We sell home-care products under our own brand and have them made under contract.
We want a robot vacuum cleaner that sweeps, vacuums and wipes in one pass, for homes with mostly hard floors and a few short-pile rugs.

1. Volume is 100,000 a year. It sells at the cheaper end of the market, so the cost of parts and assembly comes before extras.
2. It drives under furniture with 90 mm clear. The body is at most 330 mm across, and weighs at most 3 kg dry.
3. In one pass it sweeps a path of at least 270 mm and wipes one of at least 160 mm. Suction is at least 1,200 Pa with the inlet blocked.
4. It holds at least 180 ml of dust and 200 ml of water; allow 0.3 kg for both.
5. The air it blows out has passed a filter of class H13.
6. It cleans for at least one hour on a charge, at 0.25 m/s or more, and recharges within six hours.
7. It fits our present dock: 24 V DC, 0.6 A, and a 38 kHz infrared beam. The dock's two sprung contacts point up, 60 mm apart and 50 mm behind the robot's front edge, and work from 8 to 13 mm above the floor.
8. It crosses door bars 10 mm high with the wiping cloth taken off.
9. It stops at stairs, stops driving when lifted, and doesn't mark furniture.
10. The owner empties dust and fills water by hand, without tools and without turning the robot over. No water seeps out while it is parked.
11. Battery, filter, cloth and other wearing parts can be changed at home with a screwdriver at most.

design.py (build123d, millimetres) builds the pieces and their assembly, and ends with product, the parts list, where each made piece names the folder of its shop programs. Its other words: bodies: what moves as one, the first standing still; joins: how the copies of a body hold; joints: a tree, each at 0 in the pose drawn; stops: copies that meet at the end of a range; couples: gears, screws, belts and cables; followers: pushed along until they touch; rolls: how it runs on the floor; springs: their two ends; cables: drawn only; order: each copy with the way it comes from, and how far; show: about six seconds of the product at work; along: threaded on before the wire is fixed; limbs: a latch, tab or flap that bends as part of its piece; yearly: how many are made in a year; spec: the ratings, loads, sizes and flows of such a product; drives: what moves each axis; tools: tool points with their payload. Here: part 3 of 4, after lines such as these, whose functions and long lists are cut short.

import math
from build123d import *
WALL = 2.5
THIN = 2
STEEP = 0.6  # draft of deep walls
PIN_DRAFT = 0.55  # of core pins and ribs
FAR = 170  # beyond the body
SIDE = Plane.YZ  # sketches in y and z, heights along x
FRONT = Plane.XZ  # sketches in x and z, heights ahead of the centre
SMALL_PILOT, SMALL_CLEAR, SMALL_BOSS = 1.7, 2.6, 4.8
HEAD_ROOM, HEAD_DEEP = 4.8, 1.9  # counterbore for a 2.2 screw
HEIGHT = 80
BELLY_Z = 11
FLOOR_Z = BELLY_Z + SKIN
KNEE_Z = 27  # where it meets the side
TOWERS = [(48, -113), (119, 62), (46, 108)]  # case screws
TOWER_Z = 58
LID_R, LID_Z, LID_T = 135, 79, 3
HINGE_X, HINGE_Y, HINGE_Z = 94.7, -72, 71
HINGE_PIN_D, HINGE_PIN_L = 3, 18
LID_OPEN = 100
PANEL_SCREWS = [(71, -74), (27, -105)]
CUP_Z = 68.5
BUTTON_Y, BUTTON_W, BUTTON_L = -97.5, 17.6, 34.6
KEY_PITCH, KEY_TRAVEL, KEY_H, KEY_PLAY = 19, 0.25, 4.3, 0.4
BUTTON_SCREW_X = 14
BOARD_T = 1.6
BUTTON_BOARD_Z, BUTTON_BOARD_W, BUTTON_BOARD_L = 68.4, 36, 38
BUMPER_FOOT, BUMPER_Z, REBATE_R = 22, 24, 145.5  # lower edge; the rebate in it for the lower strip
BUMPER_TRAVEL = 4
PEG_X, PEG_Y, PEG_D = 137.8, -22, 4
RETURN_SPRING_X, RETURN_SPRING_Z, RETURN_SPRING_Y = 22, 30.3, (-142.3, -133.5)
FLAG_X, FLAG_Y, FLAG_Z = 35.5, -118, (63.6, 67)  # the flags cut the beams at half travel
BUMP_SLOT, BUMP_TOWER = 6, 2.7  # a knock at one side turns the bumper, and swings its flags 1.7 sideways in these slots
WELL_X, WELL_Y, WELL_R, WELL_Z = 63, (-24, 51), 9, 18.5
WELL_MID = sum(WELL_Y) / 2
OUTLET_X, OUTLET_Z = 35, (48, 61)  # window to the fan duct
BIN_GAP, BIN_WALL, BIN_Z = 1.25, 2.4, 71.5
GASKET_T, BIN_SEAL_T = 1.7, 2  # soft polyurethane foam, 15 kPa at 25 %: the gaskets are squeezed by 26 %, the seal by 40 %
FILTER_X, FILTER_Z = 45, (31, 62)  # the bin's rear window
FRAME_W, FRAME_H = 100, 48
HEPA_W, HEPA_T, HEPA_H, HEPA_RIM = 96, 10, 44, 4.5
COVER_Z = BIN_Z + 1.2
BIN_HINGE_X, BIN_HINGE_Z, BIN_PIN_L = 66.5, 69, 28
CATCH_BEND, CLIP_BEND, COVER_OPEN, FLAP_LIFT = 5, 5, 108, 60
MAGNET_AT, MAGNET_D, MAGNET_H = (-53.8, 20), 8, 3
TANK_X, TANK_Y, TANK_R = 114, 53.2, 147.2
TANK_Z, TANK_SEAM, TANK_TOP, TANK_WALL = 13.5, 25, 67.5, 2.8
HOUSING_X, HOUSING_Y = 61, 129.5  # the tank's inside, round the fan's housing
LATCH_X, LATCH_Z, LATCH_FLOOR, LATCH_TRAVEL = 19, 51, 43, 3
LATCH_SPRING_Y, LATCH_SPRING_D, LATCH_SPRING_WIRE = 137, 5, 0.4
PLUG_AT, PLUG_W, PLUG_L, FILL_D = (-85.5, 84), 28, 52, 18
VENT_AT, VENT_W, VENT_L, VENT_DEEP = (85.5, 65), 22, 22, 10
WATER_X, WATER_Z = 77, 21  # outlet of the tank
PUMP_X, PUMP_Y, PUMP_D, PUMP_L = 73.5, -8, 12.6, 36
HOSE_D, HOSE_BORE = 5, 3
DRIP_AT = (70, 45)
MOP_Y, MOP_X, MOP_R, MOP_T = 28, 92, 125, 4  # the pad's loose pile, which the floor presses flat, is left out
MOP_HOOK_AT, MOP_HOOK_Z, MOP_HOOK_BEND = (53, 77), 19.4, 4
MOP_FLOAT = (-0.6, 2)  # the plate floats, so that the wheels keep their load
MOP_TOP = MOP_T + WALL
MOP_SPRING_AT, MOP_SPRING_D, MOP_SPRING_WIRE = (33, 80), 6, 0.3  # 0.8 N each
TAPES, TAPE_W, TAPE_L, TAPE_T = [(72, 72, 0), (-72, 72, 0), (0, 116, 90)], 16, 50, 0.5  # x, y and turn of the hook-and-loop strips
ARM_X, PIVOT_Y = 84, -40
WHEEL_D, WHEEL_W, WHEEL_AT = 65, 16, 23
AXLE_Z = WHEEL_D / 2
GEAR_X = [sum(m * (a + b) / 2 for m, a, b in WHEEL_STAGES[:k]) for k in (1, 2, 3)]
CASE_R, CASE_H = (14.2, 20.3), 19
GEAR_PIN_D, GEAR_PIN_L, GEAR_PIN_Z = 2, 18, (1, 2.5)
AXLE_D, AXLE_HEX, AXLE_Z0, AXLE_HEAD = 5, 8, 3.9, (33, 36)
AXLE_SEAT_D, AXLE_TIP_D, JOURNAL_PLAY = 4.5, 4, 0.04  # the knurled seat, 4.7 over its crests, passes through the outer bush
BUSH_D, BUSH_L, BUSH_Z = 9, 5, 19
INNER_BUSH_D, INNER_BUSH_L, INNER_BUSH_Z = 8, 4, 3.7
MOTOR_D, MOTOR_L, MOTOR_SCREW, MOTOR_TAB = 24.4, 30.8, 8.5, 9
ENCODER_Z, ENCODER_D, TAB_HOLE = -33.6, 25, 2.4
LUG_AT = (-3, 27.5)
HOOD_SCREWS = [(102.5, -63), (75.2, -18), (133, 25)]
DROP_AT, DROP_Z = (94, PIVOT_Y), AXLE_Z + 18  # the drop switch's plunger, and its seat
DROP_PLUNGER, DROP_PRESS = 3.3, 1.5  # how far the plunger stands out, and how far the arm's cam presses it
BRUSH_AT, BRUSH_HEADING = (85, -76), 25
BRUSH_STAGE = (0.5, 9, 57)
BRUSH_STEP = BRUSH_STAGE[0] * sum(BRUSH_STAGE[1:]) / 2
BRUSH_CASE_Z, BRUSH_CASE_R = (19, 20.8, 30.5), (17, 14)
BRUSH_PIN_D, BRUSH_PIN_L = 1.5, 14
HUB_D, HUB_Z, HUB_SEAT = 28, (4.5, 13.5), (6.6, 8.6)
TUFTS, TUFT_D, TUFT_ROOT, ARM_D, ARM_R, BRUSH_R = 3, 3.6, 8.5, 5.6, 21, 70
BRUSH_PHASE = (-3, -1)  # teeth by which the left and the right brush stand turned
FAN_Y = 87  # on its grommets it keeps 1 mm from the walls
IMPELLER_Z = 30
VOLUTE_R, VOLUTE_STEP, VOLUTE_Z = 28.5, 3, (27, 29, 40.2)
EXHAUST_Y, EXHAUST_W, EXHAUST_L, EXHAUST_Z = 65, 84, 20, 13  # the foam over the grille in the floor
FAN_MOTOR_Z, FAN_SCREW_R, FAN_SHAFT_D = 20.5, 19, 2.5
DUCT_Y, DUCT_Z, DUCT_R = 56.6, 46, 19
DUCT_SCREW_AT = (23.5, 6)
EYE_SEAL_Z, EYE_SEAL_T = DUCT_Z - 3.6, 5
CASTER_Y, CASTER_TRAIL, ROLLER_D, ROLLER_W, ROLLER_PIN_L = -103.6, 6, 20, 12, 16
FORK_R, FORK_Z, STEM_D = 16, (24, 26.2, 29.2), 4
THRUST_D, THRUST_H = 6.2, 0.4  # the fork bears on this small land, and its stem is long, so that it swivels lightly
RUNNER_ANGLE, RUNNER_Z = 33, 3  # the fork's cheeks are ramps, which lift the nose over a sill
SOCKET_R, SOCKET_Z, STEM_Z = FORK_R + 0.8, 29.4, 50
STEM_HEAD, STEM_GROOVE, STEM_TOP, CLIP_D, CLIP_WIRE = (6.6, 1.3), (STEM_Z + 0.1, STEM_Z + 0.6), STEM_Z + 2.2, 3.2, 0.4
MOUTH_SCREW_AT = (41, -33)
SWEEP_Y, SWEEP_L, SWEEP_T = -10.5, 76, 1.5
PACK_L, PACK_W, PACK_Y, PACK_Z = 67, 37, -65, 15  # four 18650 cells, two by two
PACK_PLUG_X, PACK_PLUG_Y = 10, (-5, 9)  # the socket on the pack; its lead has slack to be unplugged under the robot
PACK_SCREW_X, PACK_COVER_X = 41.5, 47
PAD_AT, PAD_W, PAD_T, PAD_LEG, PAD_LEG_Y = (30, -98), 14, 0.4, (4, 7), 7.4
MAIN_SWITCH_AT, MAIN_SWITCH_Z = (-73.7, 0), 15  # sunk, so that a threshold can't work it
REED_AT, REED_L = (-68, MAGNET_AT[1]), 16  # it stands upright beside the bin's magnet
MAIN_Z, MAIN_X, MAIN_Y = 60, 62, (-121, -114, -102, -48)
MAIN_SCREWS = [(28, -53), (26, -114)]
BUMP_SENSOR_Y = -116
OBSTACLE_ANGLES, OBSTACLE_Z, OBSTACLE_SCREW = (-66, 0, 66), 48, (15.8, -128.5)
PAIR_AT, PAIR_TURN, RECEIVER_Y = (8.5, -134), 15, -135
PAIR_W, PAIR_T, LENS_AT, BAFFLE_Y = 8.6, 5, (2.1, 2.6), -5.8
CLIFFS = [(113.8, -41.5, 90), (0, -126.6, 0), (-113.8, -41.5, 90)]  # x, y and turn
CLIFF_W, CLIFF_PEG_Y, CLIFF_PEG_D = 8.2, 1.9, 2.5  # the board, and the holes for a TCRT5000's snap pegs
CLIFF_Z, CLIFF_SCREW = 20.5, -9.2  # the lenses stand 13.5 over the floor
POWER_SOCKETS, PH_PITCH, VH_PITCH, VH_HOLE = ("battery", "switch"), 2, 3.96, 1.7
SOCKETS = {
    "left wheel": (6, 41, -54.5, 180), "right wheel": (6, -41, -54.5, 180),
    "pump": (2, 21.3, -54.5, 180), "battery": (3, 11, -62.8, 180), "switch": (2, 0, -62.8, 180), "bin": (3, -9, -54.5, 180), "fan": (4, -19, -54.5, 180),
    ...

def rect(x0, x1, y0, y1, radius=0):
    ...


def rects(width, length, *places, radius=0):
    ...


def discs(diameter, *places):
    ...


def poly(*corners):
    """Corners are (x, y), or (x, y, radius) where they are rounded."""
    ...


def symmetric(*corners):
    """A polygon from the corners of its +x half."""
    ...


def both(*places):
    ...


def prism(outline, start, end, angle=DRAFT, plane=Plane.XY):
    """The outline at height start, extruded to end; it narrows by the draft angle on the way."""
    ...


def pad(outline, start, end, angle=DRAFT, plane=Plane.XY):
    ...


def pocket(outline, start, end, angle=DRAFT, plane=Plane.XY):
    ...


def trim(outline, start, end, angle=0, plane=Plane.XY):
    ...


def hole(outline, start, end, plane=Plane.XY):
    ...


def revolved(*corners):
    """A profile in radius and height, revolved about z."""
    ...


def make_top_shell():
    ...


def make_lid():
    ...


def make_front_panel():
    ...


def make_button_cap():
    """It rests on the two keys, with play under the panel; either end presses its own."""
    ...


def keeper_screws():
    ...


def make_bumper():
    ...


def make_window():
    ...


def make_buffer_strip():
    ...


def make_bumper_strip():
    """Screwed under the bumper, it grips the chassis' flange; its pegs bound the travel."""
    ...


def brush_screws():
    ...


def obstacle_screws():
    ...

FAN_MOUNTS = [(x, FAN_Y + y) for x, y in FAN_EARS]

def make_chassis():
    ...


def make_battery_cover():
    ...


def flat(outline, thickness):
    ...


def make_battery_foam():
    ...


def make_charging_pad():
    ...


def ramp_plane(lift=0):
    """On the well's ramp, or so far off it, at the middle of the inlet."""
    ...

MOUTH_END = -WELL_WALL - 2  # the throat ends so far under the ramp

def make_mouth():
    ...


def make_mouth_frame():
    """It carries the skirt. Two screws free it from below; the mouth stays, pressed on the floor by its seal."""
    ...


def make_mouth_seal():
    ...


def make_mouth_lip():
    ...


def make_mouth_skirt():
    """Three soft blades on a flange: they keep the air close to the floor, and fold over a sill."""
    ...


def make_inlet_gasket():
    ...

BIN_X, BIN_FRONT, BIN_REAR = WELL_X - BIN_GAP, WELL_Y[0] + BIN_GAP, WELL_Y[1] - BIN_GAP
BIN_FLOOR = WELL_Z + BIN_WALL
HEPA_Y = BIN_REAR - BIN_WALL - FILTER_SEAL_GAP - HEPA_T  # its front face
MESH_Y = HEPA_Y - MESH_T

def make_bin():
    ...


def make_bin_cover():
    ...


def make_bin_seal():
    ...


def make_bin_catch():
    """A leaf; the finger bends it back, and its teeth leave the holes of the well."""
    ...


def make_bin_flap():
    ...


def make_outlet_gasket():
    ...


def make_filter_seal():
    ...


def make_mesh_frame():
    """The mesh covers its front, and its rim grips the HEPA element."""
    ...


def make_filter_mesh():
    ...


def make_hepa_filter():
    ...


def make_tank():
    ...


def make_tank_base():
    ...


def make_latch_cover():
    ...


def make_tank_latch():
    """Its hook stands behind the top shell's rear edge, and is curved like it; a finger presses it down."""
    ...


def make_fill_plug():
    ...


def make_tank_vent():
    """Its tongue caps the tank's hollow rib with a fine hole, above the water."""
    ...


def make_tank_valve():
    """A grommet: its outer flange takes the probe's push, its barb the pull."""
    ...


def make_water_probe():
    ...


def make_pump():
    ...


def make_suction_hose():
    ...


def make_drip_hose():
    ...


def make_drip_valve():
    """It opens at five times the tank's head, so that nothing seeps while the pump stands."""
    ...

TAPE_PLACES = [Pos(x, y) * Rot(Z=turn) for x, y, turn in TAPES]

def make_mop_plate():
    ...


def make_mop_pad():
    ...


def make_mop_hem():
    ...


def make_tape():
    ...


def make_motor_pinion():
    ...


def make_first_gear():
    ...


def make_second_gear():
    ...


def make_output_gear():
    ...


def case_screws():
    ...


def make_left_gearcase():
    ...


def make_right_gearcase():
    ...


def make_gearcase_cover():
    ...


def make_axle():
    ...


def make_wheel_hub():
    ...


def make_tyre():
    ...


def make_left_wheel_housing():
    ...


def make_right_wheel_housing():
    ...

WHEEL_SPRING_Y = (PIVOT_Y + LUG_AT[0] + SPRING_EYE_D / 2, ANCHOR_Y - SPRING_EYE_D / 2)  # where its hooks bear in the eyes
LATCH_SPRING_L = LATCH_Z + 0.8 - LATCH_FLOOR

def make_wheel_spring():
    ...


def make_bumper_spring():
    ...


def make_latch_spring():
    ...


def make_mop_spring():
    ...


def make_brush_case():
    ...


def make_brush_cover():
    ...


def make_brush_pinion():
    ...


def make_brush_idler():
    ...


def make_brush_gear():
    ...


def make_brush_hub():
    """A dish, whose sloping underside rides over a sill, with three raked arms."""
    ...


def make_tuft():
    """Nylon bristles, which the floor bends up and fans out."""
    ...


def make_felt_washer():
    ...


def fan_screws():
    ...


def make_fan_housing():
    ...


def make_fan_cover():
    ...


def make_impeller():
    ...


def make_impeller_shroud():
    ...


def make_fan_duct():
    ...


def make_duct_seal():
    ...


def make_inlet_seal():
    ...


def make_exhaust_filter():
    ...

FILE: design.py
# Caster

def make_caster_fork():
    bottom, top, boss = FORK_Z
    axle_z, cheek = ROLLER_D / 2, ROLLER_W / 2 + 0.3
    nose, brim = -14.5, BELLY_Z + 0.4
    heel = nose + (brim - RUNNER_Z) / math.tan(math.radians(RUNNER_ANGLE))
    with BuildPart() as cheeks:
        pad(rects(2.6, 2 * FORK_R, *both((cheek + 1.2, 0))) & discs(2 * FORK_R - 0.8), bottom, 0, STEEP)
        trim(poly((-FORK_R, bottom), (-FORK_R, brim), (nose, brim), (heel, RUNNER_Z, 6), (CASTER_TRAIL + 1, RUNNER_Z, 4), (-nose, brim), (FORK_R, bottom)), -FAR, FAR, plane=SIDE)
    with BuildPart() as fork:
        pad(discs(2 * FORK_R), top, bottom, 0)
        pad((discs(2 * FORK_R - 0.4) - discs(2 * FORK_R - 4.2)) & rect(-FAR, FAR, -FAR, 0), bottom, brim + 0.4)  # the skirt ends above the belly
        add(cheeks.part)
        pad(discs(STEM_D + 4.4), top, boss - THRUST_H, 0)
        pad(discs(THRUST_D), boss - THRUST_H, boss, 0)
        hole(discs(STEM_D - 0.08), bottom - 1, boss)
        hole(discs(GEAR_PIN_D - 0.04, (CASTER_TRAIL, axle_z)), -FORK_R, FORK_R, SIDE)
    return fork.part


def make_caster_roller():
    half, radius = ROLLER_W / 2, ROLLER_D / 2
    with BuildPart() as roller:
        add(revolved((0, -half), (radius - 1.3, -half), (radius, -2, 6), (radius, 2, 6), (radius - 1.3, half), (0, half)))
        for way in (1, -1):
            pocket(discs(ROLLER_D - 6) - discs(6), way * half, way * 1.1)
        hole(discs(GEAR_PIN_D + 0.15), -half, half)
    return roller.part


def make_caster_stem():
    seat, r = FORK_Z[0], STEM_D / 2
    with BuildPart() as stem:  # knurled in the fork, grooved for its grip ring
        add(revolved((0, seat - STEM_HEAD[1]), (STEM_HEAD[0] / 2, seat - STEM_HEAD[1]), (STEM_HEAD[0] / 2, seat), (r, seat), (r, STEM_GROOVE[0]),
                     (CLIP_D / 2, STEM_GROOVE[0]), (CLIP_D / 2, STEM_GROOVE[1]), (r, STEM_GROOVE[1]), (r, STEM_TOP - 0.3), (r - 0.3, STEM_TOP), (0, STEM_TOP)))
    return stem.part


# Circuit boards, bare

def main_outline():
    nose, notch, shoulder, rear = MAIN_Y
    return symmetric((21.5, notch, 1), (21.5, nose, 1), (41.5, nose, 2), (41.5, shoulder - 4, 2), (MAIN_X, shoulder, 2), (MAIN_X, rear, 1)) - discs(SMALL_CLEAR, *both(*MAIN_SCREWS))


def button_outline():
    return rects(BUTTON_BOARD_W, BUTTON_BOARD_L, radius=3) - discs(SMALL_CLEAR, *both((BUTTON_SCREW_X, 0)))


def obstacle_outline():
    return symmetric((14, -138, 1), (20.5, -133, 1), (20.5, -122, 1)) - discs(SMALL_CLEAR, *both(OBSTACLE_SCREW))


def cliff_outline():
    holes = discs(SMALL_CLEAR - 0.2, (CLIFF_SCREW, 0)) + discs(CLIFF_PEG_D, (0, CLIFF_PEG_Y), (0, -CLIFF_PEG_Y))
    half = CLIFF_W / 2
    return poly((CLIFF_SCREW - 2.7, -3.2, 1.5), (-6, -half), (8.8, -half, 1), (8.8, half, 1), (-6, half), (CLIFF_SCREW - 2.7, 3.2, 1.5)) - holes


def encoder_outline():
    return discs(ENCODER_D) - discs(6.6)


def make_main_board():
    pins = [(x + (k - (ways - 1) / 2) * VH_PITCH, y) for ways, x, y, _ in map(SOCKETS.get, POWER_SOCKETS) for k in range(ways)]
    return flat(main_outline() - discs(VH_HOLE, *pins), BOARD_T)


def make_button_board():
    return flat(button_outline(), BOARD_T)


def make_obstacle_board():
    return flat(obstacle_outline(), BOARD_T)


def make_cliff_board():
    return flat(cliff_outline(), BOARD_T)


def make_encoder_board():
    return flat(encoder_outline() - discs(TAB_HOLE, (0, MOTOR_TAB), (0, -MOTOR_TAB)), BOARD_T)


def baffle_room():
    return prism(rect(-PAIR_W / 2 - 0.05, PAIR_W / 2 + 0.05, -2, PAIR_T + 0.05), -1, PAIR_T / 2, PIN_DRAFT, FRONT)


def make_sensor_baffle():
    """A black hood with a tunnel for each lens: the emitter's light can't reach its neighbour by way of the window."""
    with BuildPart() as baffle:
        pad(rect(-PAIR_W / 2 - 1.1, PAIR_W / 2 + 1.1, 0, PAIR_T + 1.1), -1, -BAFFLE_Y, PIN_DRAFT, FRONT)
        add(baffle_room(), mode=Mode.SUBTRACT)
        pocket(discs(3.15, *both(LENS_AT)), -BAFFLE_Y, PAIR_T / 2, PIN_DRAFT, FRONT)
    return baffle.part


# Bought parts

def pan_screw(d, length, head_d, head_h, point):
    with BuildPart() as screw:
        add(revolved((0, -length), (d / 2 - (0.4 * d if point else 0.12 * d), -length), (d / 2, -length + (0.8 * d if point else 0.12 * d)), (d / 2, 0), (head_d / 2, 0),
                     (head_d / 2, head_h, 0.5 * head_h), (0, head_h)))
        hole(rects(0.5 * head_d, 0.13 * head_d) + rects(0.13 * head_d, 0.5 * head_d), 0.45 * head_h, head_h)
    return screw.part


def make_case_screw():
    return pan_screw(2.9, 9.5, 5.5, 2.41, True)


def make_fan_screw():
    return pan_screw(2.9, 13, 5.5, 2.41, True)


def make_small_screw():
    return pan_screw(2.2, 6.5, 4.2, 1.83, True)


def make_brush_drive_screw():
    return pan_screw(2.2, 9.5, 4.2, 1.83, True)


def make_wheel_motor_screw():
    return pan_screw(3, 5, 5.6, 2.4, False)


def make_brush_motor_screw():
    return pan_screw(2, 4, 4, 1.6, False)


def dowel(d, length):
    with BuildPart() as pin:
        pad(discs(d), 0, length, 0)
        chamfer(pin.edges().filter_by(GeomType.CIRCLE), 0.1 * d)
    return pin.part


def make_bush(bore=AXLE_D, diameter=BUSH_D, length=BUSH_L):
    with BuildPart() as bush:
        pad(discs(diameter) - discs(bore), 0, length, 0)
        chamfer(bush.edges().filter_by(GeomType.CIRCLE), 0.3)
    return bush.part


def make_grip_ring():
    """It closes into the stem's groove as the caster is pushed in or pulled out by hand."""
    with BuildPart() as ring:
        Torus(STEM_D / 2, CLIP_WIRE / 2, major_angle=310, align=None)
    return ring.part


def motor_can(length, boss, screw_d, tabs):
    with BuildPart() as can:
        add(revolved((1.02, -length - 2), (3, -length - 2), (3, -length), (MOTOR_D / 2 - 0.3, -length), (MOTOR_D / 2 - 0.3, 2 - length), (MOTOR_D / 2, 2 - length),
                     (MOTOR_D / 2, 0, 0.9), (boss / 2, 0), (boss / 2, 1.4), (1.02, 1.4)))
        pad(rects(2, 0.4, (0, MOTOR_TAB), (0, -MOTOR_TAB)), -length, -length - tabs, 0)
        hole(discs(screw_d, (0, MOTOR_SCREW), (0, -MOTOR_SCREW)), -3.5, 0)
    return can.part


BRUSH_MOTOR_L = 12.3


def make_wheel_motor():
    return motor_can(MOTOR_L, 6.4, 3, 3.5)


def make_brush_motor():
    return motor_can(BRUSH_MOTOR_L, 6, 2, 2.5)


def motor_shaft(rear):
    with BuildPart() as shaft:
        pad(discs(2), rear, 8, 0)
        chamfer(shaft.edges().filter_by(GeomType.CIRCLE), 0.2)
    return shaft.part


def make_encoder_magnet():
    return flat(discs(14) - discs(2.05), 2.5)


def make_bin_magnet():
    return flat(discs(MAGNET_D), MAGNET_H)


def make_fan_stator():
    with BuildPart() as stator:
        pad(discs(45), FAN_MOTOR_Z - THIN, FAN_MOTOR_Z, 0)  # driver board on a steel plate
        pad(discs(9), FAN_MOTOR_Z, FAN_MOTOR_Z + 6.8, 0)
        pad(Sketch([(Rot(Z=40 * k) * rect(4, 10.2, -1.4, 1.4)).face() for k in range(9)]), FAN_MOTOR_Z + 1.5, FAN_MOTOR_Z + 6, 0)
        hole(discs(FAN_SHAFT_D + 0.06) + discs(SMALL_CLEAR, *fan_screws()), 0, HEIGHT)
    return stator.part


def make_fan_rotor():
    seat, r = FAN_MOTOR_Z, FAN_SHAFT_D / 2
    with BuildPart() as rotor:
        add(revolved((0, seat - 2), (r, seat - 2), (r, seat + 6.9), (4, seat + 6.9), (4, seat + 7.5), (10.7, seat + 7.5), (10.7, seat + 1), (13, seat + 1), (13, seat + 8.6, 1),
                     (3, seat + 8.6), (3, IMPELLER_Z), (r, IMPELLER_Z), (r, IMPELLER_Z + 6), (0, IMPELLER_Z + 6)))
    return rotor.part


def make_grommet():
    with BuildPart() as grommet:
        add(revolved((2.25, -2), (5, -2, 0.6), (5, 0), (3.5, 0), (3.5, THIN), (5, THIN), (5, THIN + 2, 0.6), (2.25, THIN + 2)))
    return grommet.part


def make_grommet_sleeve():
    """The screw clamps it, and not the rubber."""
    with BuildPart() as sleeve:
        add(revolved((1.6, -2), (2.25, -2), (2.25, THIN + 2), (4.5, THIN + 2), (4.5, THIN + 2.5), (1.6, THIN + 2.5)))
    return sleeve.part


def make_battery():
    cell = PACK_W / 2
    with BuildPart() as pack:
        pad(rect(-cell, cell, 0, PACK_W, cell / 2), -PACK_L / 2, PACK_L / 2, 0, SIDE)
        hole(discs(5, (cell + 1.5, cell), (-cell - 1.5, cell)), -PACK_L, PACK_L, SIDE)  # the sleeve draws in between the cells
        pad(rect(PACK_PLUG_X - 5.9, PACK_PLUG_X + 5.9, *PACK_PLUG_Y), PACK_W, PACK_W + 5, 0)
    return pack.part


def make_socket(ways):
    width = PH_PITCH * (ways - 1) + 3.9
    with BuildPart() as socket:
        pad(rect(-width / 2, width / 2, -6.2, 1.4), 0, 4.8, 0)
        pad(rect(-width / 2 + 0.3, width / 2 - 0.3, -8.2, -6.2), 0.5, 4.3, 0)  # the plug
        hole(rect(-1, 1, -6.2, -2), 4.2, 4.8)  # its key
    return socket.part


def make_power_socket(ways):
    width = VH_PITCH * (ways - 1) + 3.9
    with BuildPart() as socket:
        pad(rect(-width / 2, width / 2, -7, 1), 0, 8.5, 0)
        pad(rect(-width / 2, width / 2, -16.5, -7), 0, 6.4, 0)  # the plug
        pad(rect(-2, 2, -14, -7), 6.4, 8.5, 0)  # its latch
    return socket.part


def make_bump_sensor():
    with BuildPart() as sensor:
        pad(rects(BUMP_SLOT + 2 * BUMP_TOWER, 4.5), 0, 6.2, 0)
        hole(rects(BUMP_SLOT, 5), 1.4, 6.2)
    return sensor.part


def make_infrared_pair():
    with BuildPart() as pair:
        pad(rects(PAIR_W, PAIR_T, radius=0.5), 0, PAIR_T, 0)
        with Locations(*[(x, -2.2, z) for x, z in both(LENS_AT)]):
            Sphere(1.5)
    return pair.part


def make_infrared_receiver():
    with BuildPart() as receiver:
        pad(rects(5, 2.6), 0, 6.8, 0)
        with Locations((0, -0.8, 4.2)):
            Sphere(1.9)
    return receiver.part


def make_cliff_sensor():
    with BuildPart() as sensor:
        pad(rects(10.2, 5.8), 0, -6, 0)
        pad(discs(CLIFF_PEG_D - 0.2, (0, CLIFF_PEG_Y), (0, -CLIFF_PEG_Y)) & rects(10.2, 5.8), 0, BOARD_T + 0.8, 0)  # snap pegs
        with Locations((-2.2, 0, -5.6), (2.2, 0, -5.6)):
            Sphere(1.45)
    return sensor.part


def make_reed_switch():
    with BuildPart() as reed:
        pad(rects(3, 3), 0, REED_L, 0)
    return reed.part


def make_key_body():
    with BuildPart() as body:
        pad(rects(6, 6), 0, 3.5, 0)
        pad(rects(9, 0.7, (0, 2.25), (0, -2.25)), 0, 0.3, 0)
        hole(discs(3.6), 2.5 - KEY_TRAVEL, 3.5)
    return body.part


def make_key_button():
    with BuildPart() as button:
        pad(discs(3.5), 2.5, KEY_H, 0)
    return button.part


def make_drop_switch():
    """Its plunger points down, at the origin."""
    with BuildPart() as case:
        pad(rects(5.3, 13.3, (0, 1.5)), 0, 6.5, 0)
        pad(rects(1.2, 0.5, *[(0, 1.5 + 5.08 * k) for k in (-1, 0, 1)]), 6.5, 10, 0)
        hole(discs(1.7), 0, 3.1)
    return case.part


def make_drop_plunger():
    with BuildPart() as plunger:
        pad(discs(1.6), -DROP_PLUNGER, 1, 0)
        fillet(plunger.edges().sort_by(Axis.Z)[0], 0.6)
    return plunger.part


def make_switch_housing():
    with BuildPart() as housing:
        pad(rects(15, 10.5, radius=1), 0, 1.5, 0)
        pad(rects(13.2, 8.2), 0, -10.5, 0)
        for way in (1, -1):  # snap wedges
            pad(poly((way * 6.55, -1.2), (way * 7.3, -1.5), (way * 6.55, -6.8)), -1.9, 1.9, 0, FRONT)
        hole(rects(11.2, 6.8), -4, 1.5)
        hole(discs(1.3, (0, 0.75)), -3.85, 3.85, FRONT)
        pad(rects(0.8, 2.8, (0, 0), (5, 0)), -10.5, -16.5, 0)
    return housing.part


def make_switch_rocker():
    with BuildPart() as rocker:
        pad(discs(10.9, (0, 0.75)) & poly((0, 1.8), (5.5, 1.8), (5.5, -2.3), (-5.5, -0.2), (-5.5, 4)), -3.25, 3.25, 0, FRONT)
        pad(discs(1.2, (0, 0.75)), -3.8, 3.8, 0, FRONT)
    return rocker.part


# Places

SIDES = (1, -1)  # left, right
UPSIDE_DOWN, REARWARD, LEFTWARD = Rot(X=180), Rot(X=-90), Rot(Y=90)
WHEEL_MODULES = [Location(Plane((side * ARM_X, PIVOT_Y, AXLE_Z), x_dir=(0, 1, 0), z_dir=(side, 0, 0))) for side in SIDES]
BRUSH_DRIVES = [Pos(side * BRUSH_AT[0], BRUSH_AT[1]) * Rot(Z=heading) for side, heading in zip(SIDES, (180 + BRUSH_HEADING, -BRUSH_HEADING))]
BRUSHES = [drive * Rot(Z=180 + phase * 360 / BRUSH_STAGE[2]) for drive, phase in zip(BRUSH_DRIVES, BRUSH_PHASE)]
BRUSH_IDLERS = [drive * Pos(BRUSH_STEP, 0) * Rot(Z=180) for drive in BRUSH_DRIVES]
BRUSH_MOTOR_Z = BRUSH_CASE_Z[2] + THIN
BRUSH_MOTORS = [drive * Pos(2 * BRUSH_STEP, 0, BRUSH_MOTOR_Z) * UPSIDE_DOWN for drive in BRUSH_DRIVES]
FAN, CASTER = Pos(0, FAN_Y), Pos(0, CASTER_Y)
ROLLER = Pos(0, CASTER_Y + CASTER_TRAIL, ROLLER_D / 2) * LEFTWARD
MAIN_TOP = MAIN_Z + BOARD_T
ENCODER_BOARD = Pos(Z=ENCODER_Z + BOARD_T) * UPSIDE_DOWN
OBSTACLE_BOARDS = [Rot(Z=angle) * Pos(Z=OBSTACLE_Z) for angle in OBSTACLE_ANGLES]
INFRARED_PAIRS = [board * Pos(side * PAIR_AT[0], PAIR_AT[1], BOARD_T) * Rot(Z=side * PAIR_TURN) for board in OBSTACLE_BOARDS for side in SIDES]
CLIFF_BOARDS = [Pos(x, y, CLIFF_Z) * Rot(Z=turn) for x, y, turn in CLIFFS]
KEYS = [Pos(0, BUTTON_Y + way * KEY_PITCH / 2, BUTTON_BOARD_Z + BOARD_T) for way in (-1, 1)]
DROP_SWITCHES = [Pos(side * DROP_AT[0], DROP_AT[1], DROP_Z) for side in SIDES]
MAIN_SWITCH = Pos(*MAIN_SWITCH_AT, MAIN_SWITCH_Z) * Rot(Z=90) * UPSIDE_DOWN
FLAP = ramp_plane(BIN_GAP + BIN_WALL).location * Pos(0, -2.7)
FLAP_ROOT = -4.5  # it is bonded above this line
FILTER_MID = BIN_FLOOR + FRAME_H / 2
WINDOW_MID = sum(FILTER_Z) / 2
WHEEL_SPRING_X, WHEEL_SPRING_Z = ARM_X + WALL / 2, AXLE_Z + LUG_AT[1]


def above(places, z):
    return [Pos(x, y, z) for x, y in places]


def below(places, z):
    return [Pos(x, y, z) * UPSIDE_DOWN for x, y in places]


def socket_place(name):
    _, x, y, turn = SOCKETS[name]
    return Pos(x, y, MAIN_TOP) * Rot(Z=turn)


def sockets(ways):
    return [socket_place(name) for name in SOCKETS if SOCKETS[name][0] == ways and name not in POWER_SOCKETS]


# Screws 2.2 x 6.5, by what they hold
SMALL_SCREWS = {
    "panel": below(both(*PANEL_SCREWS), CUP_Z),
    "button board": below(both((BUTTON_SCREW_X, BUTTON_Y)), BUTTON_BOARD_Z),
    "bumper": below(keeper_screws(), BUMPER_Z - 1.2),
    "mouth": below(both(MOUTH_SCREW_AT), BELLY_Z + HEAD_DEEP),
    "battery": below(both((PACK_SCREW_X, PACK_Y)), FLOOR_Z),
    "main board": above(both(*MAIN_SCREWS), MAIN_TOP),
    "obstacle": above(obstacle_screws(), OBSTACLE_Z + BOARD_T),
    "cliff": [board * Pos(CLIFF_SCREW, 0, BOARD_T) for board in CLIFF_BOARDS],
    "left gearcase": [WHEEL_MODULES[0] * place for place in above(case_screws(), CASE_H + WALL - 1.5)],
    "right gearcase": [WHEEL_MODULES[1] * place for place in above(case_screws(), CASE_H + WALL - 1.5)],
    "left brush": below([BRUSH_AT], HUB_SEAT[0]),
    "right brush": below(both(BRUSH_AT)[1:], HUB_SEAT[0]),
    "fan motor": [FAN * place for place in below(fan_screws(), FAN_MOTOR_Z - THIN)],
    "duct": [FAN * place for place in above(both(DUCT_SCREW_AT), DUCT_Z + THIN)],
}

if __name__ == "__main__":
    def each(piece, places):
        return [place * piece for place in places]

    def on_wheels(*places):
        return [module * place for module in WHEEL_MODULES for place in places or [Pos()]]

    first, second, axle = [Pos(x, 0) for x in GEAR_X]
    assembly = Compound(children=[
        Location() * make_chassis(),  # Chassis-1
        Location() * make_top_shell(),  # Top shell-1
        Location() * make_front_panel(),  # Front panel-1
        Location() * make_lid(),  # Lid-1
        *each(dowel(HINGE_PIN_D, HINGE_PIN_L), [Pos(side * (HINGE_X + 5.3), HINGE_Y, HINGE_Z) * Rot(Y=-90 * side) for side in SIDES]),  # Lid pin
        Pos(0, BUTTON_Y) * make_button_cap(),  # Button cap-1
        Location() * make_bumper(),  # Bumper-1
        Location() * make_window(),  # Window-1
        Location() * make_buffer_strip(),  # Buffer strip-1
        Location() * make_bumper_strip(),  # Bumper strip-1
        *each(make_bumper_spring(), [Pos(side * RETURN_SPRING_X, RETURN_SPRING_Y[0], RETURN_SPRING_Z) * REARWARD for side in SIDES]),  # Bumper spring
        Pos(0, PACK_Y, PACK_Z) * make_battery(),  # Battery-1
        Pos(0, PACK_Y, BELLY_Z + THIN) * make_battery_foam(),  # Battery foam-1
        Pos(0, PACK_Y) * make_battery_cover(),  # Battery cover-1
        *each(make_charging_pad(), above(both(PAD_AT), BELLY_Z - PAD_T)),  # Charging pad
        Location() * make_mouth(),  # Mouth-1
        Location() * make_mouth_frame(),  # Mouth frame-1
        ramp_plane(MOUTH_END).location * make_mouth_seal(),  # Mouth seal-1
        Pos(0, SWEEP_Y) * make_mouth_lip(),  # Mouth lip-1
        Location() * make_mouth_skirt(),  # Mouth skirt-1
        ramp_plane().location * make_inlet_gasket(),  # Inlet gasket-1
        Location() * make_bin(),  # Bin-1
        Location() * make_bin_cover(),  # Bin cover-1
        Pos(BIN_HINGE_X, WELL_MID - BIN_PIN_L / 2, BIN_HINGE_Z) * REARWARD * dowel(GEAR_PIN_D, BIN_PIN_L),  # Bin pin-1
        Pos(Z=COVER_Z - BIN_SEAL_T) * make_bin_seal(),  # Bin seal-1
        Location() * make_bin_catch(),  # Bin catch-1
        FLAP * make_bin_flap(),  # Bin flap-1
        Pos(0, BIN_REAR - 0.3, WINDOW_MID) * Rot(X=-90 - STEEP) * make_outlet_gasket(),  # Outlet gasket-1
        Pos(*MAGNET_AT, BIN_FLOOR) * make_bin_magnet(),  # Bin magnet-1
        Pos(0, MESH_Y + 0.5, FILTER_MID) * REARWARD * make_mesh_frame(),  # Mesh frame-1
        Pos(0, MESH_Y, FILTER_MID - 1) * REARWARD * make_filter_mesh(),  # Filter mesh-1
        Pos(0, HEPA_Y, FILTER_MID) * REARWARD * make_hepa_filter(),  # HEPA filter-1
        Pos(0, HEPA_Y + HEPA_T, FILTER_MID) * REARWARD * make_filter_seal(),  # Filter seal-1
        Location() * make_tank(),  # Tank-1
        Location() * make_tank_base(),  # Tank base-1
        Location() * make_latch_cover(),  # Latch cover-1
        Location() * make_tank_latch(),  # Tank latch-1
        Pos(0, LATCH_SPRING_Y, LATCH_FLOOR) * make_latch_spring(),  # Latch spring-1
        Pos(*PLUG_AT, TANK_TOP - 1.2) * make_fill_plug(),  # Fill plug-1
        Pos(*VENT_AT, TANK_TOP - VENT_DEEP) * make_tank_vent(),  # Tank vent-1
        Pos(WATER_X, TANK_Y + 0.4, WATER_Z) * REARWARD * make_tank_valve(),  # Tank valve-1
        Pos(WATER_X, TANK_Y - 0.2, WATER_Z) * REARWARD * make_water_probe(),  # Water probe-1
        Pos(PUMP_X, PUMP_Y, WATER_Z) * REARWARD * make_pump(),  # Pump-1
        Pos(WATER_X, PUMP_Y + PUMP_L + 0.5, WATER_Z) * REARWARD * make_suction_hose(),  # Suction hose-1
        Pos(DRIP_AT[0], 0) * make_drip_hose(),  # Drip hose-1
        Pos(*DRIP_AT, BELLY_Z) * make_drip_valve(),  # Drip valve-1
        Location() * make_mop_plate(),  # Mop plate-1
        *each(make_mop_spring(), above(both(MOP_SPRING_AT), MOP_TOP)),  # Mop spring
        Location() * make_mop_pad(),  # Mop pad-1
        Location() * make_mop_hem(),  # Mop hem-1
        *each(make_tape(), [place * Pos(Z=MOP_T) for place in TAPE_PLACES]),  # Loop tape
        *each(make_tape(), [place * Pos(Z=MOP_T + TAPE_T) for place in TAPE_PLACES]),  # Hook tape
        WHEEL_MODULES[0] * make_left_gearcase(),  # Left gearcase-1
        WHEEL_MODULES[1] * make_right_gearcase(),  # Right gearcase-1
        *each(make_gearcase_cover(), on_wheels()),  # Gearcase cover
        *each(make_wheel_motor(), on_wheels()),  # Wheel motor
        *each(motor_shaft(ENCODER_Z - 4.8), on_wheels()),  # Wheel motor shaft
        *each(make_wheel_motor_screw(), on_wheels(*above([(0, MOTOR_SCREW), (0, -MOTOR_SCREW)], THIN))),  # Wheel motor screw
        *each(make_encoder_board(), on_wheels(ENCODER_BOARD)),  # Encoder board
        *each(make_encoder_magnet(), on_wheels(Pos(Z=ENCODER_Z - 4.5))),  # Encoder magnet
        *each(make_motor_pinion(), on_wheels()),  # Motor pinion
        *each(make_first_gear(), on_wheels(first)),  # First gear
        *each(make_second_gear(), on_wheels(second)),  # Second gear
        *each(make_output_gear(), on_wheels(axle)),  # Output gear
        *each(dowel(GEAR_PIN_D, GEAR_PIN_L), on_wheels(first * Pos(Z=GEAR_PIN_Z[0]), second * Pos(Z=GEAR_PIN_Z[1]))),  # Gear pin
        *each(make_bush(), on_wheels(axle * Pos(Z=BUSH_Z))),  # Bush
        *each(make_bush(AXLE_TIP_D, INNER_BUSH_D, INNER_BUSH_L), on_wheels(axle * Pos(Z=INNER_BUSH_Z))),  # Inner bush
        *each(make_axle(), on_wheels(axle)),  # Axle
        *each(make_wheel_hub(), on_wheels(axle * Pos(Z=WHEEL_AT + WHEEL_W / 2))),  # Wheel hub
        *each(make_tyre(), on_wheels(axle * Pos(Z=WHEEL_AT + WHEEL_W / 2))),  # Tyre
        Location() * make_left_wheel_housing(),  # Left wheel housing-1

        Location() * make_right_wheel_housing(),  # Right wheel housing-1
        *each(make_wheel_spring(), [Pos(side * WHEEL_SPRING_X, WHEEL_SPRING_Y[0], WHEEL_SPRING_Z) * REARWARD for side in SIDES]),  # Wheel spring
        *each(make_drop_switch(), DROP_SWITCHES),  # Drop switch
        *each(make_drop_plunger(), [place * Pos(Z=DROP_PRESS) for place in DROP_SWITCHES]),  # Drop plunger
        *each(make_brush_case(), BRUSH_DRIVES),  # Brush case
        *each(make_brush_cover(), BRUSH_DRIVES),  # Brush cover
        *each(make_brush_motor(), BRUSH_MOTORS),  # Brush motor
        *each(motor_shaft(-BRUSH_MOTOR_L - 1.5), BRUSH_MOTORS),  # Brush motor shaft
        *each(make_brush_motor_screw(), [motor * Pos(0, y, THIN) for motor in BRUSH_MOTORS for y in (MOTOR_SCREW, -MOTOR_SCREW)]),  # Brush motor screw
        *each(make_brush_pinion(), [idler * Pos(-BRUSH_STEP, 0) for idler in BRUSH_IDLERS]),  # Brush pinion
        *each(make_brush_idler(), BRUSH_IDLERS),  # Brush idler
        *each(dowel(BRUSH_PIN_D, BRUSH_PIN_L), [idler * Pos(Z=BRUSH_CASE_Z[2] + 1.1 - BRUSH_PIN_L) for idler in BRUSH_IDLERS]),  # Idler pin
        *each(make_brush_gear(), BRUSHES),  # Brush gear
        *each(make_felt_washer(), above(both(BRUSH_AT), HUB_Z[1])),  # Felt washer
        *each(make_brush_hub(), BRUSHES),  # Brush hub
        *each(make_tuft(), [brush * Rot(Z=k * 360 / TUFTS) for brush in BRUSHES for k in range(TUFTS)]),  # Bristle tuft
        *each(make_brush_drive_screw(), above(brush_screws(), BRUSH_MOTOR_Z)),  # Brush drive screw
        FAN * make_fan_housing(),  # Fan housing-1
        FAN * make_fan_cover(),  # Fan cover-1
        FAN * make_fan_stator(),  # Fan stator-1
        FAN * make_fan_rotor(),  # Fan rotor-1
        FAN * make_impeller(),  # Impeller-1
        FAN * make_impeller_shroud(),  # Impeller shroud-1
        *each(make_grommet(), above(FAN_MOUNTS, VOLUTE_Z[0])),  # Grommet
        *each(make_grommet_sleeve(), above(FAN_MOUNTS, VOLUTE_Z[0])),  # Grommet sleeve
        *each(make_fan_screw(), above(FAN_MOUNTS, VOLUTE_Z[1] + 2.5)),  # Fan screw
        FAN * make_fan_duct(),  # Fan duct-1
        FAN * Pos(Z=EYE_SEAL_Z) * make_inlet_seal(),  # Inlet seal-1
        Pos(0, DUCT_Y, sum(OUTLET_Z) / 2) * Rot(X=90) * make_duct_seal(),  # Duct seal-1
        Pos(0, EXHAUST_Y, EXHAUST_Z) * make_exhaust_filter(),  # Exhaust filter-1
        CASTER * make_caster_fork(),  # Caster fork-1
        CASTER * make_caster_stem(),  # Caster stem-1
        CASTER * Pos(Z=STEM_GROOVE[0] + CLIP_WIRE / 2) * make_grip_ring(),  # Stem clip-1
        ROLLER * make_caster_roller(),  # Caster roller-1
        ROLLER * Pos(Z=-ROLLER_PIN_L / 2) * dowel(GEAR_PIN_D, ROLLER_PIN_L),  # Roller pin-1
        Pos(Z=MAIN_Z) * make_main_board(),  # Main board-1
        *each(make_socket(2), sockets(2)),  # Socket 2-way
        *each(make_socket(3), sockets(3)),  # Socket 3-way
        *each(make_socket(4), sockets(4)),  # Socket 4-way
        *each(make_socket(5), sockets(5)),  # Socket 5-way
        *each(make_socket(6), sockets(6)),  # Socket 6-way
        socket_place("battery") * make_power_socket(3),  # Battery socket-1
        socket_place("switch") * make_power_socket(2),  # Switch socket-1
        *each(make_bump_sensor(), above(both((FLAG_X, BUMP_SENSOR_Y)), MAIN_TOP)),  # Bump sensor
        Pos(0, BUTTON_Y, BUTTON_BOARD_Z) * make_button_board(),  # Button board-1
        *each(make_key_body(), KEYS),  # Key
        *each(make_key_button(), KEYS),  # Key button
        *each(make_obstacle_board(), OBSTACLE_BOARDS),  # Obstacle board
        *each(make_infrared_pair(), INFRARED_PAIRS),  # Obstacle sensor
        *each(make_sensor_baffle(), INFRARED_PAIRS),  # Sensor baffle
        *each(make_infrared_receiver(), [board * Pos(0, RECEIVER_Y, BOARD_T) for board in OBSTACLE_BOARDS]),  # Dock receiver
        *each(make_cliff_board(), CLIFF_BOARDS),  # Cliff board
        *each(make_cliff_sensor(), CLIFF_BOARDS),  # Cliff sensor
        Pos(*REED_AT, FLOOR_Z) * make_reed_switch(),  # Reed switch-1
        MAIN_SWITCH * make_switch_housing(),  # Main switch-1
        MAIN_SWITCH * make_switch_rocker(),  # Main switch rocker-1
        *each(make_case_screw(), below(both(*TOWERS), TOWER_Z - WALL) + above(both(*HOOD_SCREWS), AXLE_Z + WALL)),  # Case screw
        *each(make_small_screw(), sum(SMALL_SCREWS.values(), [])),  # Small screw
    ])


# The product

UP, DOWN, LEFT, RIGHT, AHEAD, BEHIND = [0, 0, 1], [0, 0, -1], [1, 0, 0], [-1, 0, 0], [0, -1, 0], [0, 1, 0]
HANDS = [("left", 1, 1), ("right", -1, 2)]  # name, side and number of the copies


def copies(name, count, first=1):
    return [f"{name}-{first + k}" for k in range(count)]


def of_hand(n, name, count=1):
    return copies(name, count, (n - 1) * count + 1)


def small_screws(use):
    before = list(SMALL_SCREWS)[:list(SMALL_SCREWS).index(use)]
    return copies("Small screw", len(SMALL_SCREWS[use]), 1 + sum(len(SMALL_SCREWS[other]) for other in before))


def socket_copies():
    counts = [socket[0] for name, socket in SOCKETS.items() if name not in POWER_SOCKETS]
    return [f"Socket {ways}-way-{counts[:k + 1].count(ways)}" for k, ways in enumerate(counts)] + [f"{name.title()} socket-1" for name in POWER_SOCKETS]


def made(name, material, finish, **more):
    return {name: {"folder": name.lower().replace(" ", "_"), "material": material, "finish": finish, **more}}


def bought(name, what, finish=None, material=None, grams=None, **more):
    return {name: {"bought": what, **{key: value for key, value in (("finish", finish), ("material", material), ("grams", grams)) if value}, **more}}


def motor_threads(d, pitch):
    return [{"male": False, "d": d, "pitch": pitch, "from": [0, y, 0], "to": [0, y, -3.5]} for y in (MOTOR_SCREW, -MOTOR_SCREW)]


def put(names, way=None, travel=60):
    names = [names] if isinstance(names, str) else names
    return {"put": names, "from": way, "travel": travel} if way else {"put": names}


def group(name, *steps):
    return {"group": name, "steps": list(steps)}


def point(place):
    return list(place.position)


def hinge(name, on, at, axis, **more):
    return {"name": name, "type": "hinge", "on": on, "moves": name, "at": list(at), "axis": axis, **more}


def slide(name, on, at, axis, travel, **more):
    return {"name": name, "type": "slide", "on": on, "moves": name, "at": list(at), "axis": axis, "range": travel, **more}


WHITE, BLACK, GREY, SMOKE, NATURAL = "#eef0f6 plastic", "#16161c plastic", "#55575e plastic", "#6d7080 plastic", "#ece6d6 plastic"
WHEEL_MOTOR = "brushed DC motor RK-370, 12 V 5 W, 6500 rpm, stall 1.2 A, 24.4 x 30.8, with knurled shaft and rear shaft"
BRUSH_MOTOR = "brushed DC motor RF-300, 12 V 1 W, 7000 rpm, stall 0.3 A, 24.4 x 12.3, with knurled shaft"
FAN_MOTOR = "brushless outer-rotor fan motor 14.4 V 18 W, 17000 rpm, with ball bearings, knurled shaft and driver board"
MICROSWITCH = "sealed long-stroke microswitch 13.3 x 5.3 x 6.5, cam plunger, switches at 0.8 of 2.1 travel, 30 V 0.1 A"
ROCKER_SWITCH = "rectangular rocker switch 15 x 10.5, cut-out 13.5 x 8.5, 1-pole, 6 A"
KEY = "tactile switch 6 x 6 x 4.3, surface mount, 1.6 N"

PIECES = [
    *[made(name, "ABS", WHITE) for name in ("Chassis", "Top shell", "Front panel", "Lid", "Bumper", "Bumper strip", "Battery cover", "Mouth", "Mouth frame", "Mop plate")],
    made("Button cap", "PC", "#d4d6dc plastic"),
    made("Window", "PC", BLACK),
    made("Buffer strip", "TPE", "black rubber"),
    *[made(name, "TPE", "grey rubber") for name in ("Mouth lip", "Mouth skirt")],
    made("Sensor baffle", "ABS", BLACK),
    made("Charging pad", "brass C260", "nickel"),
    *[made(name, "spring steel", "spring steel") for name in ("Bumper spring", "Wheel spring")],
    *[made(name, "stainless steel 304", "stainless steel") for name in ("Latch spring", "Mop spring")],
    *[made(name, "foam", "black foam") for name in ("Battery foam", "Mouth seal", "Inlet seal", "Duct seal", "Exhaust filter")],
    *[made(name, "foam", "black foam") for name in ("Inlet gasket", "Outlet gasket", "Bin seal", "Filter seal")],
    made("Bin flap", "rubber EPDM", "black rubber"),
    made("Felt washer", "felt", "grey felt"),
    made("Filter mesh", "fabric", "white fabric"),
    made("Mop pad", "fabric", "#2f7fd0 fabric"),
    *[made(name, "ABS", "clear") for name in ("Bin", "Bin cover")],
    made("Bin catch", "ABS", GREY),
    made("Mesh frame", "ABS", WHITE),
    *[made(name, "ABS", SMOKE) for name in ("Tank", "Tank base", "Latch cover")],
    *[made(name, material, "#3a3b44 plastic") for name, material in (("Tank latch", "acetal (POM)"), ("Tank vent", "ABS"))],
    made("Fill plug", "silicone", "#a9abb3 rubber"),
    *[made(name, "PA6-GF30", BLACK) for name in ("Left gearcase", "Right gearcase", "Gearcase cover", "Brush case", "Brush cover")],
    *[made(name, "acetal (POM)", NATURAL) for name in ("Motor pinion", "Second gear", "Brush pinion", "Brush gear")],
    *[made(name, "PA6", NATURAL) for name in ("First gear", "Output gear", "Brush idler")],
    *[made(name, "cold-heading steel C10C", "nickel") for name in ("Axle", "Caster stem")],
    made("Wheel hub", "ABS", GREY),
    made("Tyre", "TPE", "black rubber"),
    *[made(name, "ABS", BLACK) for name in ("Left wheel housing", "Right wheel housing", "Fan housing", "Fan cover", "Fan duct", "Impeller", "Impeller shroud")],
    made("Brush hub", "PP", BLACK),
    made("Caster fork", "acetal (POM)", BLACK),
    made("Caster roller", "PA6", WHITE),
    *[made(name, "FR4", "green") for name in ("Main board", "Button board", "Obstacle board", "Cliff board", "Encoder board")],
    bought("Battery", "lithium-ion pack 4S1P 18650, 14.8 V 2.6 Ah, with protection board, thermistor, fuse and keyed low 3-way socket Molex Pico-Lock 2.0, 6 A", "#2a62b8 plastic", "PVC", 200),
    bought("Wheel motor", WHEEL_MOTOR, "zinc steel", "steel", 54, threads=motor_threads(3, 0.5)),
    bought("Wheel motor shaft", WHEEL_MOTOR, "steel", "steel", 1.1),
    bought("Brush motor", BRUSH_MOTOR, "zinc steel", "steel", 22, threads=motor_threads(2, 0.4)),
    bought("Brush motor shaft", BRUSH_MOTOR, "steel", "steel", 0.5),
    bought("Fan stator", FAN_MOTOR, "zinc steel", "steel", 40),
    bought("Fan rotor", FAN_MOTOR, "zinc steel", "steel", 14),
    bought("Pump", "micro diaphragm water pump 12 V 1 W, 12.6 x 36", "white plastic", "ABS", 14),
    bought("Suction hose", "silicone hose 3 x 5", "white rubber", "silicone", 0.3, tube=HOSE_D),
    bought("Drip hose", "silicone hose 3 x 5", "white rubber", "silicone", 0.4, tube=HOSE_D),
    bought("Water probe", "panel hose connector with probe, for 3 mm hose", "white plastic", "PA6", 0.3),
    bought("Tank valve", "self-closing silicone slit valve, grommet type with two flanges, for a 6 mm hole", "white rubber", "silicone", 0.2),
    bought("Drip valve", "plug-in anti-drip check valve for 3 mm hose, opens at 3 kPa", "white plastic", "PP", 0.05),
    *[bought(name, f"hook-and-loop tape {TAPE_W} x {TAPE_L}, self-adhesive hook and sew-on loop", "white fabric", "fabric", 0.25) for name in ("Hook tape", "Loop tape")],
    bought("Mop hem", "polyester binding tape, folded over the edge", "#7db4e8 fabric", "fabric", 1.5),
    bought("HEPA filter", "pleated HEPA filter element H13, 96 x 44 x 10", "white fabric", "card", 12),
    bought("Bristle tuft", f"tuft of nylon bristles 0.2, {TUFT_D} across", "#1c1e2c plastic", "PA6", 0.5, flexible=True),
    bought("Grommet", "rubber anti-vibration grommet 4.5 x 10 x 6, for a 7 mm hole", "black rubber", "rubber", 0.4),
    bought("Grommet sleeve", "flanged brass grommet sleeve 3.2 x 4.5 x 6", "brass", "brass", 0.6),
    bought("Encoder magnet", "ferrite ring magnet 14 x 2 x 2.5, six poles on its face", "dark grey paint", "ferrite", 1.8),
    bought("Bin magnet", f"MAGNET {MAGNET_D}x{MAGNET_H}"),
    bought("Bush", "sintered bronze bush 5 x 9 x 5", "bronze", "sintered bronze", 1.45),
    bought("Inner bush", "sintered bronze bush 4 x 8 x 4", "bronze", "sintered bronze", 1),
    *[bought(name, MICROSWITCH, finish, "PA6", grams) for name, finish, grams in (("Drop switch", "black plastic", 0.6), ("Drop plunger", "red plastic", 0.05))],
    *[bought(name, ROCKER_SWITCH, "black plastic", "PA6", grams) for name, grams in (("Main switch", 1.6), ("Main switch rocker", 0.4))],
    *[bought(name, KEY, "black plastic", "PA6", grams) for name, grams in (("Key", 0.2), ("Key button", 0.03))],
    *[bought(f"Socket {ways}-way", f"JST PH side-entry socket S{ways}B-PH-K with its keyed plug, 2 A", "white plastic", "PA6", 0.15 * ways) for ways in (2, 3, 4, 5, 6)],
    *[bought(f"{name.title()} socket", f"JST VH side-entry socket S{SOCKETS[name][0]}P-VH with its latching plug, 10 A", "white plastic", "PA6", 0.6 * SOCKETS[name][0]) for name in POWER_SOCKETS],
    bought("Bump sensor", f"slotted optical switch, {BUMP_SLOT} mm slot, 5 V 10 mA", "black plastic", "PC", 0.4),
    bought("Obstacle sensor", "side-looking infrared emitter and phototransistor pair, 940 nm 20 mA", "black plastic", "PC", 0.4),
    bought("Dock receiver", "infrared receiver 38 kHz, 3.3 V", "black plastic", "PC", 0.3),
    bought("Cliff sensor", "reflective infrared sensor TCRT5000, 20 mA", "black plastic", "PC", 0.5),
    bought("Reed switch", "moulded reed switch 16 x 3 x 3, 0.5 A", "black plastic", "PA6", 0.3),
    bought("Case screw", "TAPPING 2.9x9.5"),
    bought("Fan screw", "TAPPING 2.9x13"),
    bought("Small screw", "TAPPING 2.2x6.5"),
    bought("Brush drive screw", "TAPPING 2.2x9.5"),
    bought("Wheel motor screw", "ISO7045 M3x5"),  # with a thread-locking patch
    bought("Brush motor screw", "ISO7045 M2x4"),  # with a thread-locking patch
    *[bought(name, f"steel hinge pin {d} x {length}, knurled at one end", "steel", "steel", grams)  # the knurls aren't drawn
      for name, d, length, grams in (("Lid pin", HINGE_PIN_D, HINGE_PIN_L, 1), ("Bin pin", GEAR_PIN_D, BIN_PIN_L, 0.7), ("Roller pin", GEAR_PIN_D, ROLLER_PIN_L, 0.4))],
    bought("Gear pin", f"ISO2338 {GEAR_PIN_D}x{GEAR_PIN_L}"),
    bought("Idler pin", f"ISO2338 {BRUSH_PIN_D}x{BRUSH_PIN_L}"),
    bought("Stem clip", f"round-wire snap ring {CLIP_WIRE} for a {STEM_D} mm caster stem", "spring steel", "spring steel", 0.01, flexible=True),
]

BODIES = {
    "frame": ["Chassis-1"],
    "lid": ["Lid-1", *copies("Lid pin", 2)],
    "bumper": ["Bumper-1", "Window-1", "Buffer strip-1", "Bumper strip-1", *small_screws("bumper")],
    "button": ["Button cap-1", *copies("Key button", 2)],
    "bin": ["Bin-1", "Bin pin-1", "Bin catch-1", "Bin flap-1", "Outlet gasket-1", "Bin magnet-1"],
    "filter": ["Mesh frame-1", "Filter mesh-1", "HEPA filter-1", "Filter seal-1"],
    "bin cover": ["Bin cover-1", "Bin seal-1"],
    "tank": ["Tank-1", "Tank base-1", "Latch cover-1", "Latch spring-1", "Fill plug-1", "Tank vent-1", "Tank valve-1"],
    "tank latch": ["Tank latch-1"],
    "mop": ["Mop plate-1", "Mop pad-1", "Mop hem-1", *copies("Mop spring", 2), *copies("Hook tape", len(TAPES)), *copies("Loop tape", len(TAPES))],
    "fan": ["Fan rotor-1", "Impeller-1", "Impeller shroud-1"],
    "caster": ["Caster fork-1", "Caster stem-1", "Stem clip-1", "Roller pin-1"],
    "caster roller": ["Caster roller-1"],
    "main switch": ["Main switch rocker-1"],
}

JOINS = [
    *[[pin, "Lid-1", "press"] for pin in copies("Lid pin", 2)],
    ["Window-1", "Bumper-1", "glue"], ["Buffer strip-1", "Bumper-1", "glue"],
    *[[contact, "Chassis-1", "glue"] for contact in copies("Charging pad", 2)],
    ["Battery foam-1", "Battery cover-1", "glue"], ["Mouth seal-1", "Mouth-1", "glue"], ["Mouth lip-1", "Chassis-1", "press"], ["Inlet gasket-1", "Top shell-1", "glue"],
    ["Bin pin-1", "Bin-1", "press"], *[[name, "Bin-1", "glue"] for name in ("Bin catch-1", "Bin magnet-1", "Bin flap-1", "Outlet gasket-1")],
    ["Bin seal-1", "Bin cover-1", "glue"], ["Filter mesh-1", "Mesh frame-1", "glue"],
    ["HEPA filter-1", "Mesh frame-1", "press"], ["Filter seal-1", "HEPA filter-1", "glue"],
    ["Tank base-1", "Tank-1", "weld"], ["Latch cover-1", "Tank-1", "weld"],
    ["Fill plug-1", "Tank-1", "press"], ["Tank vent-1", "Tank-1", "glue"], ["Tank valve-1", "Tank base-1", "press"],
    ["Water probe-1", "Chassis-1", "glue"], ["Pump-1", "Chassis-1", "glue"],
    ["Suction hose-1", "Pump-1", "press"], ["Suction hose-1", "Water probe-1", "press"], ["Drip hose-1", "Pump-1", "press"],
    ["Drip valve-1", "Drip hose-1", "press"], ["Mouth skirt-1", "Mouth frame-1", "glue"], ["Mop hem-1", "Mop pad-1", "sew"],
    *[[spring, "Mop plate-1", "press"] for spring in copies("Mop spring", 2)],
    *[[tape, "Mop plate-1", "glue"] for tape in copies("Hook tape", len(TAPES))], *[[tape, "Mop pad-1", "sew"] for tape in copies("Loop tape", len(TAPES))],  # the pad peels off for washing
    *[[f"Sensor baffle-{n}", f"Obstacle sensor-{n}", "glue"] for n in range(1, len(INFRARED_PAIRS) + 1)],
    ["Impeller-1", "Fan rotor-1", "press"], ["Impeller shroud-1", "Impeller-1", "weld"], ["Fan cover-1", "Fan housing-1", "weld"],
    ["Duct seal-1", "Fan duct-1", "glue"], ["Inlet seal-1", "Fan cover-1", "glue"], ["Exhaust filter-1", "Chassis-1", "glue"],
    ["Caster stem-1", "Caster fork-1", "press"], ["Roller pin-1", "Caster fork-1", "press"],
    *[[name, "Main board-1", "solder"] for name in socket_copies() + copies("Bump sensor", 2)],
    *[[name, "Button board-1", "solder"] for name in copies("Key", 2)],
    *[[name, f"Obstacle board-{n}", "solder"] for n in (1, 2, 3) for name in of_hand(n, "Obstacle sensor", 2) + [f"Dock receiver-{n}"]],
    *[[f"Cliff sensor-{n}", f"Cliff board-{n}", "solder"] for n in (1, 2, 3)],
    ["Reed switch-1", "Chassis-1", "glue"], ["Main switch-1", "Chassis-1", "snap"],
]

BIN_OUT = {"lid": LID_OPEN, "bin catch": CATCH_BEND, "bin": 70, "bin clip": CLIP_BEND}
JOINTS = [
    hinge("lid", "frame", (0, HINGE_Y, HINGE_Z), LEFT, range=[0, LID_OPEN], holds_by="hand"),
    slide("bumper", "frame", (0, PEG_Y, KNEE_Z), BEHIND, [0, BUMPER_TRAVEL]),  # a knock at one side moves that side alone
    slide("button", "frame", (0, BUTTON_Y, LID_Z), DOWN, [-KEY_PLAY, KEY_TRAVEL]),  # the cap also rocks, to press one key alone
    slide("bin", "frame", (0, WELL_MID, WELL_Z), UP, [0, 70], comes_out=True, holds_by="hand", after={"lid": LID_OPEN, "bin catch": CATCH_BEND}),
    hinge("bin cover", "bin", (BIN_HINGE_X, WELL_MID, BIN_HINGE_Z), BEHIND, range=[0, COVER_OPEN], holds_by="hand", after=BIN_OUT),
    slide("filter", "bin", (0, HEPA_Y, BIN_FLOOR), UP, [0, 60], comes_out=True, holds_by="hand", after={**BIN_OUT, "bin cover": COVER_OPEN}),
    slide("tank", "frame", (0, HOUSING_Y, TANK_Z), BEHIND, [0, 100], comes_out=True, after={"tank latch": LATCH_TRAVEL}),
    slide("tank latch", "tank", (0, LATCH_SPRING_Y, LATCH_Z), DOWN, [0, LATCH_TRAVEL]),
    slide("mop", "frame", (0, MOP_HOOK_AT[1], BELLY_Z), UP, list(MOP_FLOAT), holds_by="load", lifted=True),  # the floor holds it against its springs
    hinge("fan", "frame", (0, FAN_Y, IMPELLER_Z), DOWN),
    hinge("caster", "frame", (0, CASTER_Y, SOCKET_Z), UP, holds_by="load"),
    hinge("caster roller", "caster", point(ROLLER), LEFT),
    hinge("main switch", "frame", point(MAIN_SWITCH * Pos(Z=0.75)), LEFT, range=[0, 22], holds_by=["Main switch rocker-1", "Main switch-1"]),
]

STOPS = [
    {"joint": "lid", "at": 0, "between": ["Lid-1", "Top shell-1"]}, {"joint": "lid", "at": LID_OPEN, "between": ["Lid-1", "Front panel-1"]},
    *[{"joint": "bumper", "at": at, "between": ["Bumper strip-1", "Chassis-1"]} for at in (0, BUMPER_TRAVEL)],
    {"joint": "button", "at": -KEY_PLAY, "between": ["Button cap-1", "Front panel-1"]}, {"joint": "button", "at": KEY_TRAVEL, "between": ["Key button-1", "Key-1"]},
    {"joint": "bin", "at": 0, "between": ["Bin-1", "Top shell-1"]}, {"joint": "bin cover", "at": COVER_OPEN, "between": ["Bin cover-1", "Bin-1"]},
    {"joint": "filter", "at": 0, "between": ["Mesh frame-1", "Bin-1"]},
    *[{"joint": "mop", "at": at, "between": [name, "Chassis-1"]} for at, name in zip(MOP_FLOAT, ("left mop hook", "Mop plate-1"))],
    {"joint": "tank", "at": 0, "between": ["Tank base-1", "Water probe-1"]},
    {"joint": "tank latch", "at": 0, "between": ["Tank latch-1", "Latch cover-1"]}, {"joint": "tank latch", "at": LATCH_TRAVEL, "between": ["Tank latch-1", "Tank-1"]},
]

SPRINGS = [
    *[{"copy": f"Bumper spring-{n}", "from": ["bumper", [side * RETURN_SPRING_X, RETURN_SPRING_Y[0], RETURN_SPRING_Z]],
       "to": ["frame", [side * RETURN_SPRING_X, RETURN_SPRING_Y[1], RETURN_SPRING_Z]]} for _, side, n in HANDS],
    {"copy": "Latch spring-1", "from": ["tank", [0, LATCH_SPRING_Y, LATCH_FLOOR]], "to": ["tank latch", [0, LATCH_SPRING_Y, LATCH_FLOOR + LATCH_SPRING_L]]},
    *[{"copy": f"Mop spring-{n}", "from": ["mop", [*place, MOP_TOP]], "to": ["frame", [*place, BELLY_Z]]} for n, place in enumerate(both(MOP_SPRING_AT), 1)],
]

COUPLES, FOLLOWERS, WHEEL_STEPS, BRUSH_STEPS = [], [], [], []
DRIVES = [{"joint": "fan", "by": ["Fan stator-1", "Fan rotor-1"], "rated": 0.008, "peak": 0.02, "speed": 17000 * 6}]
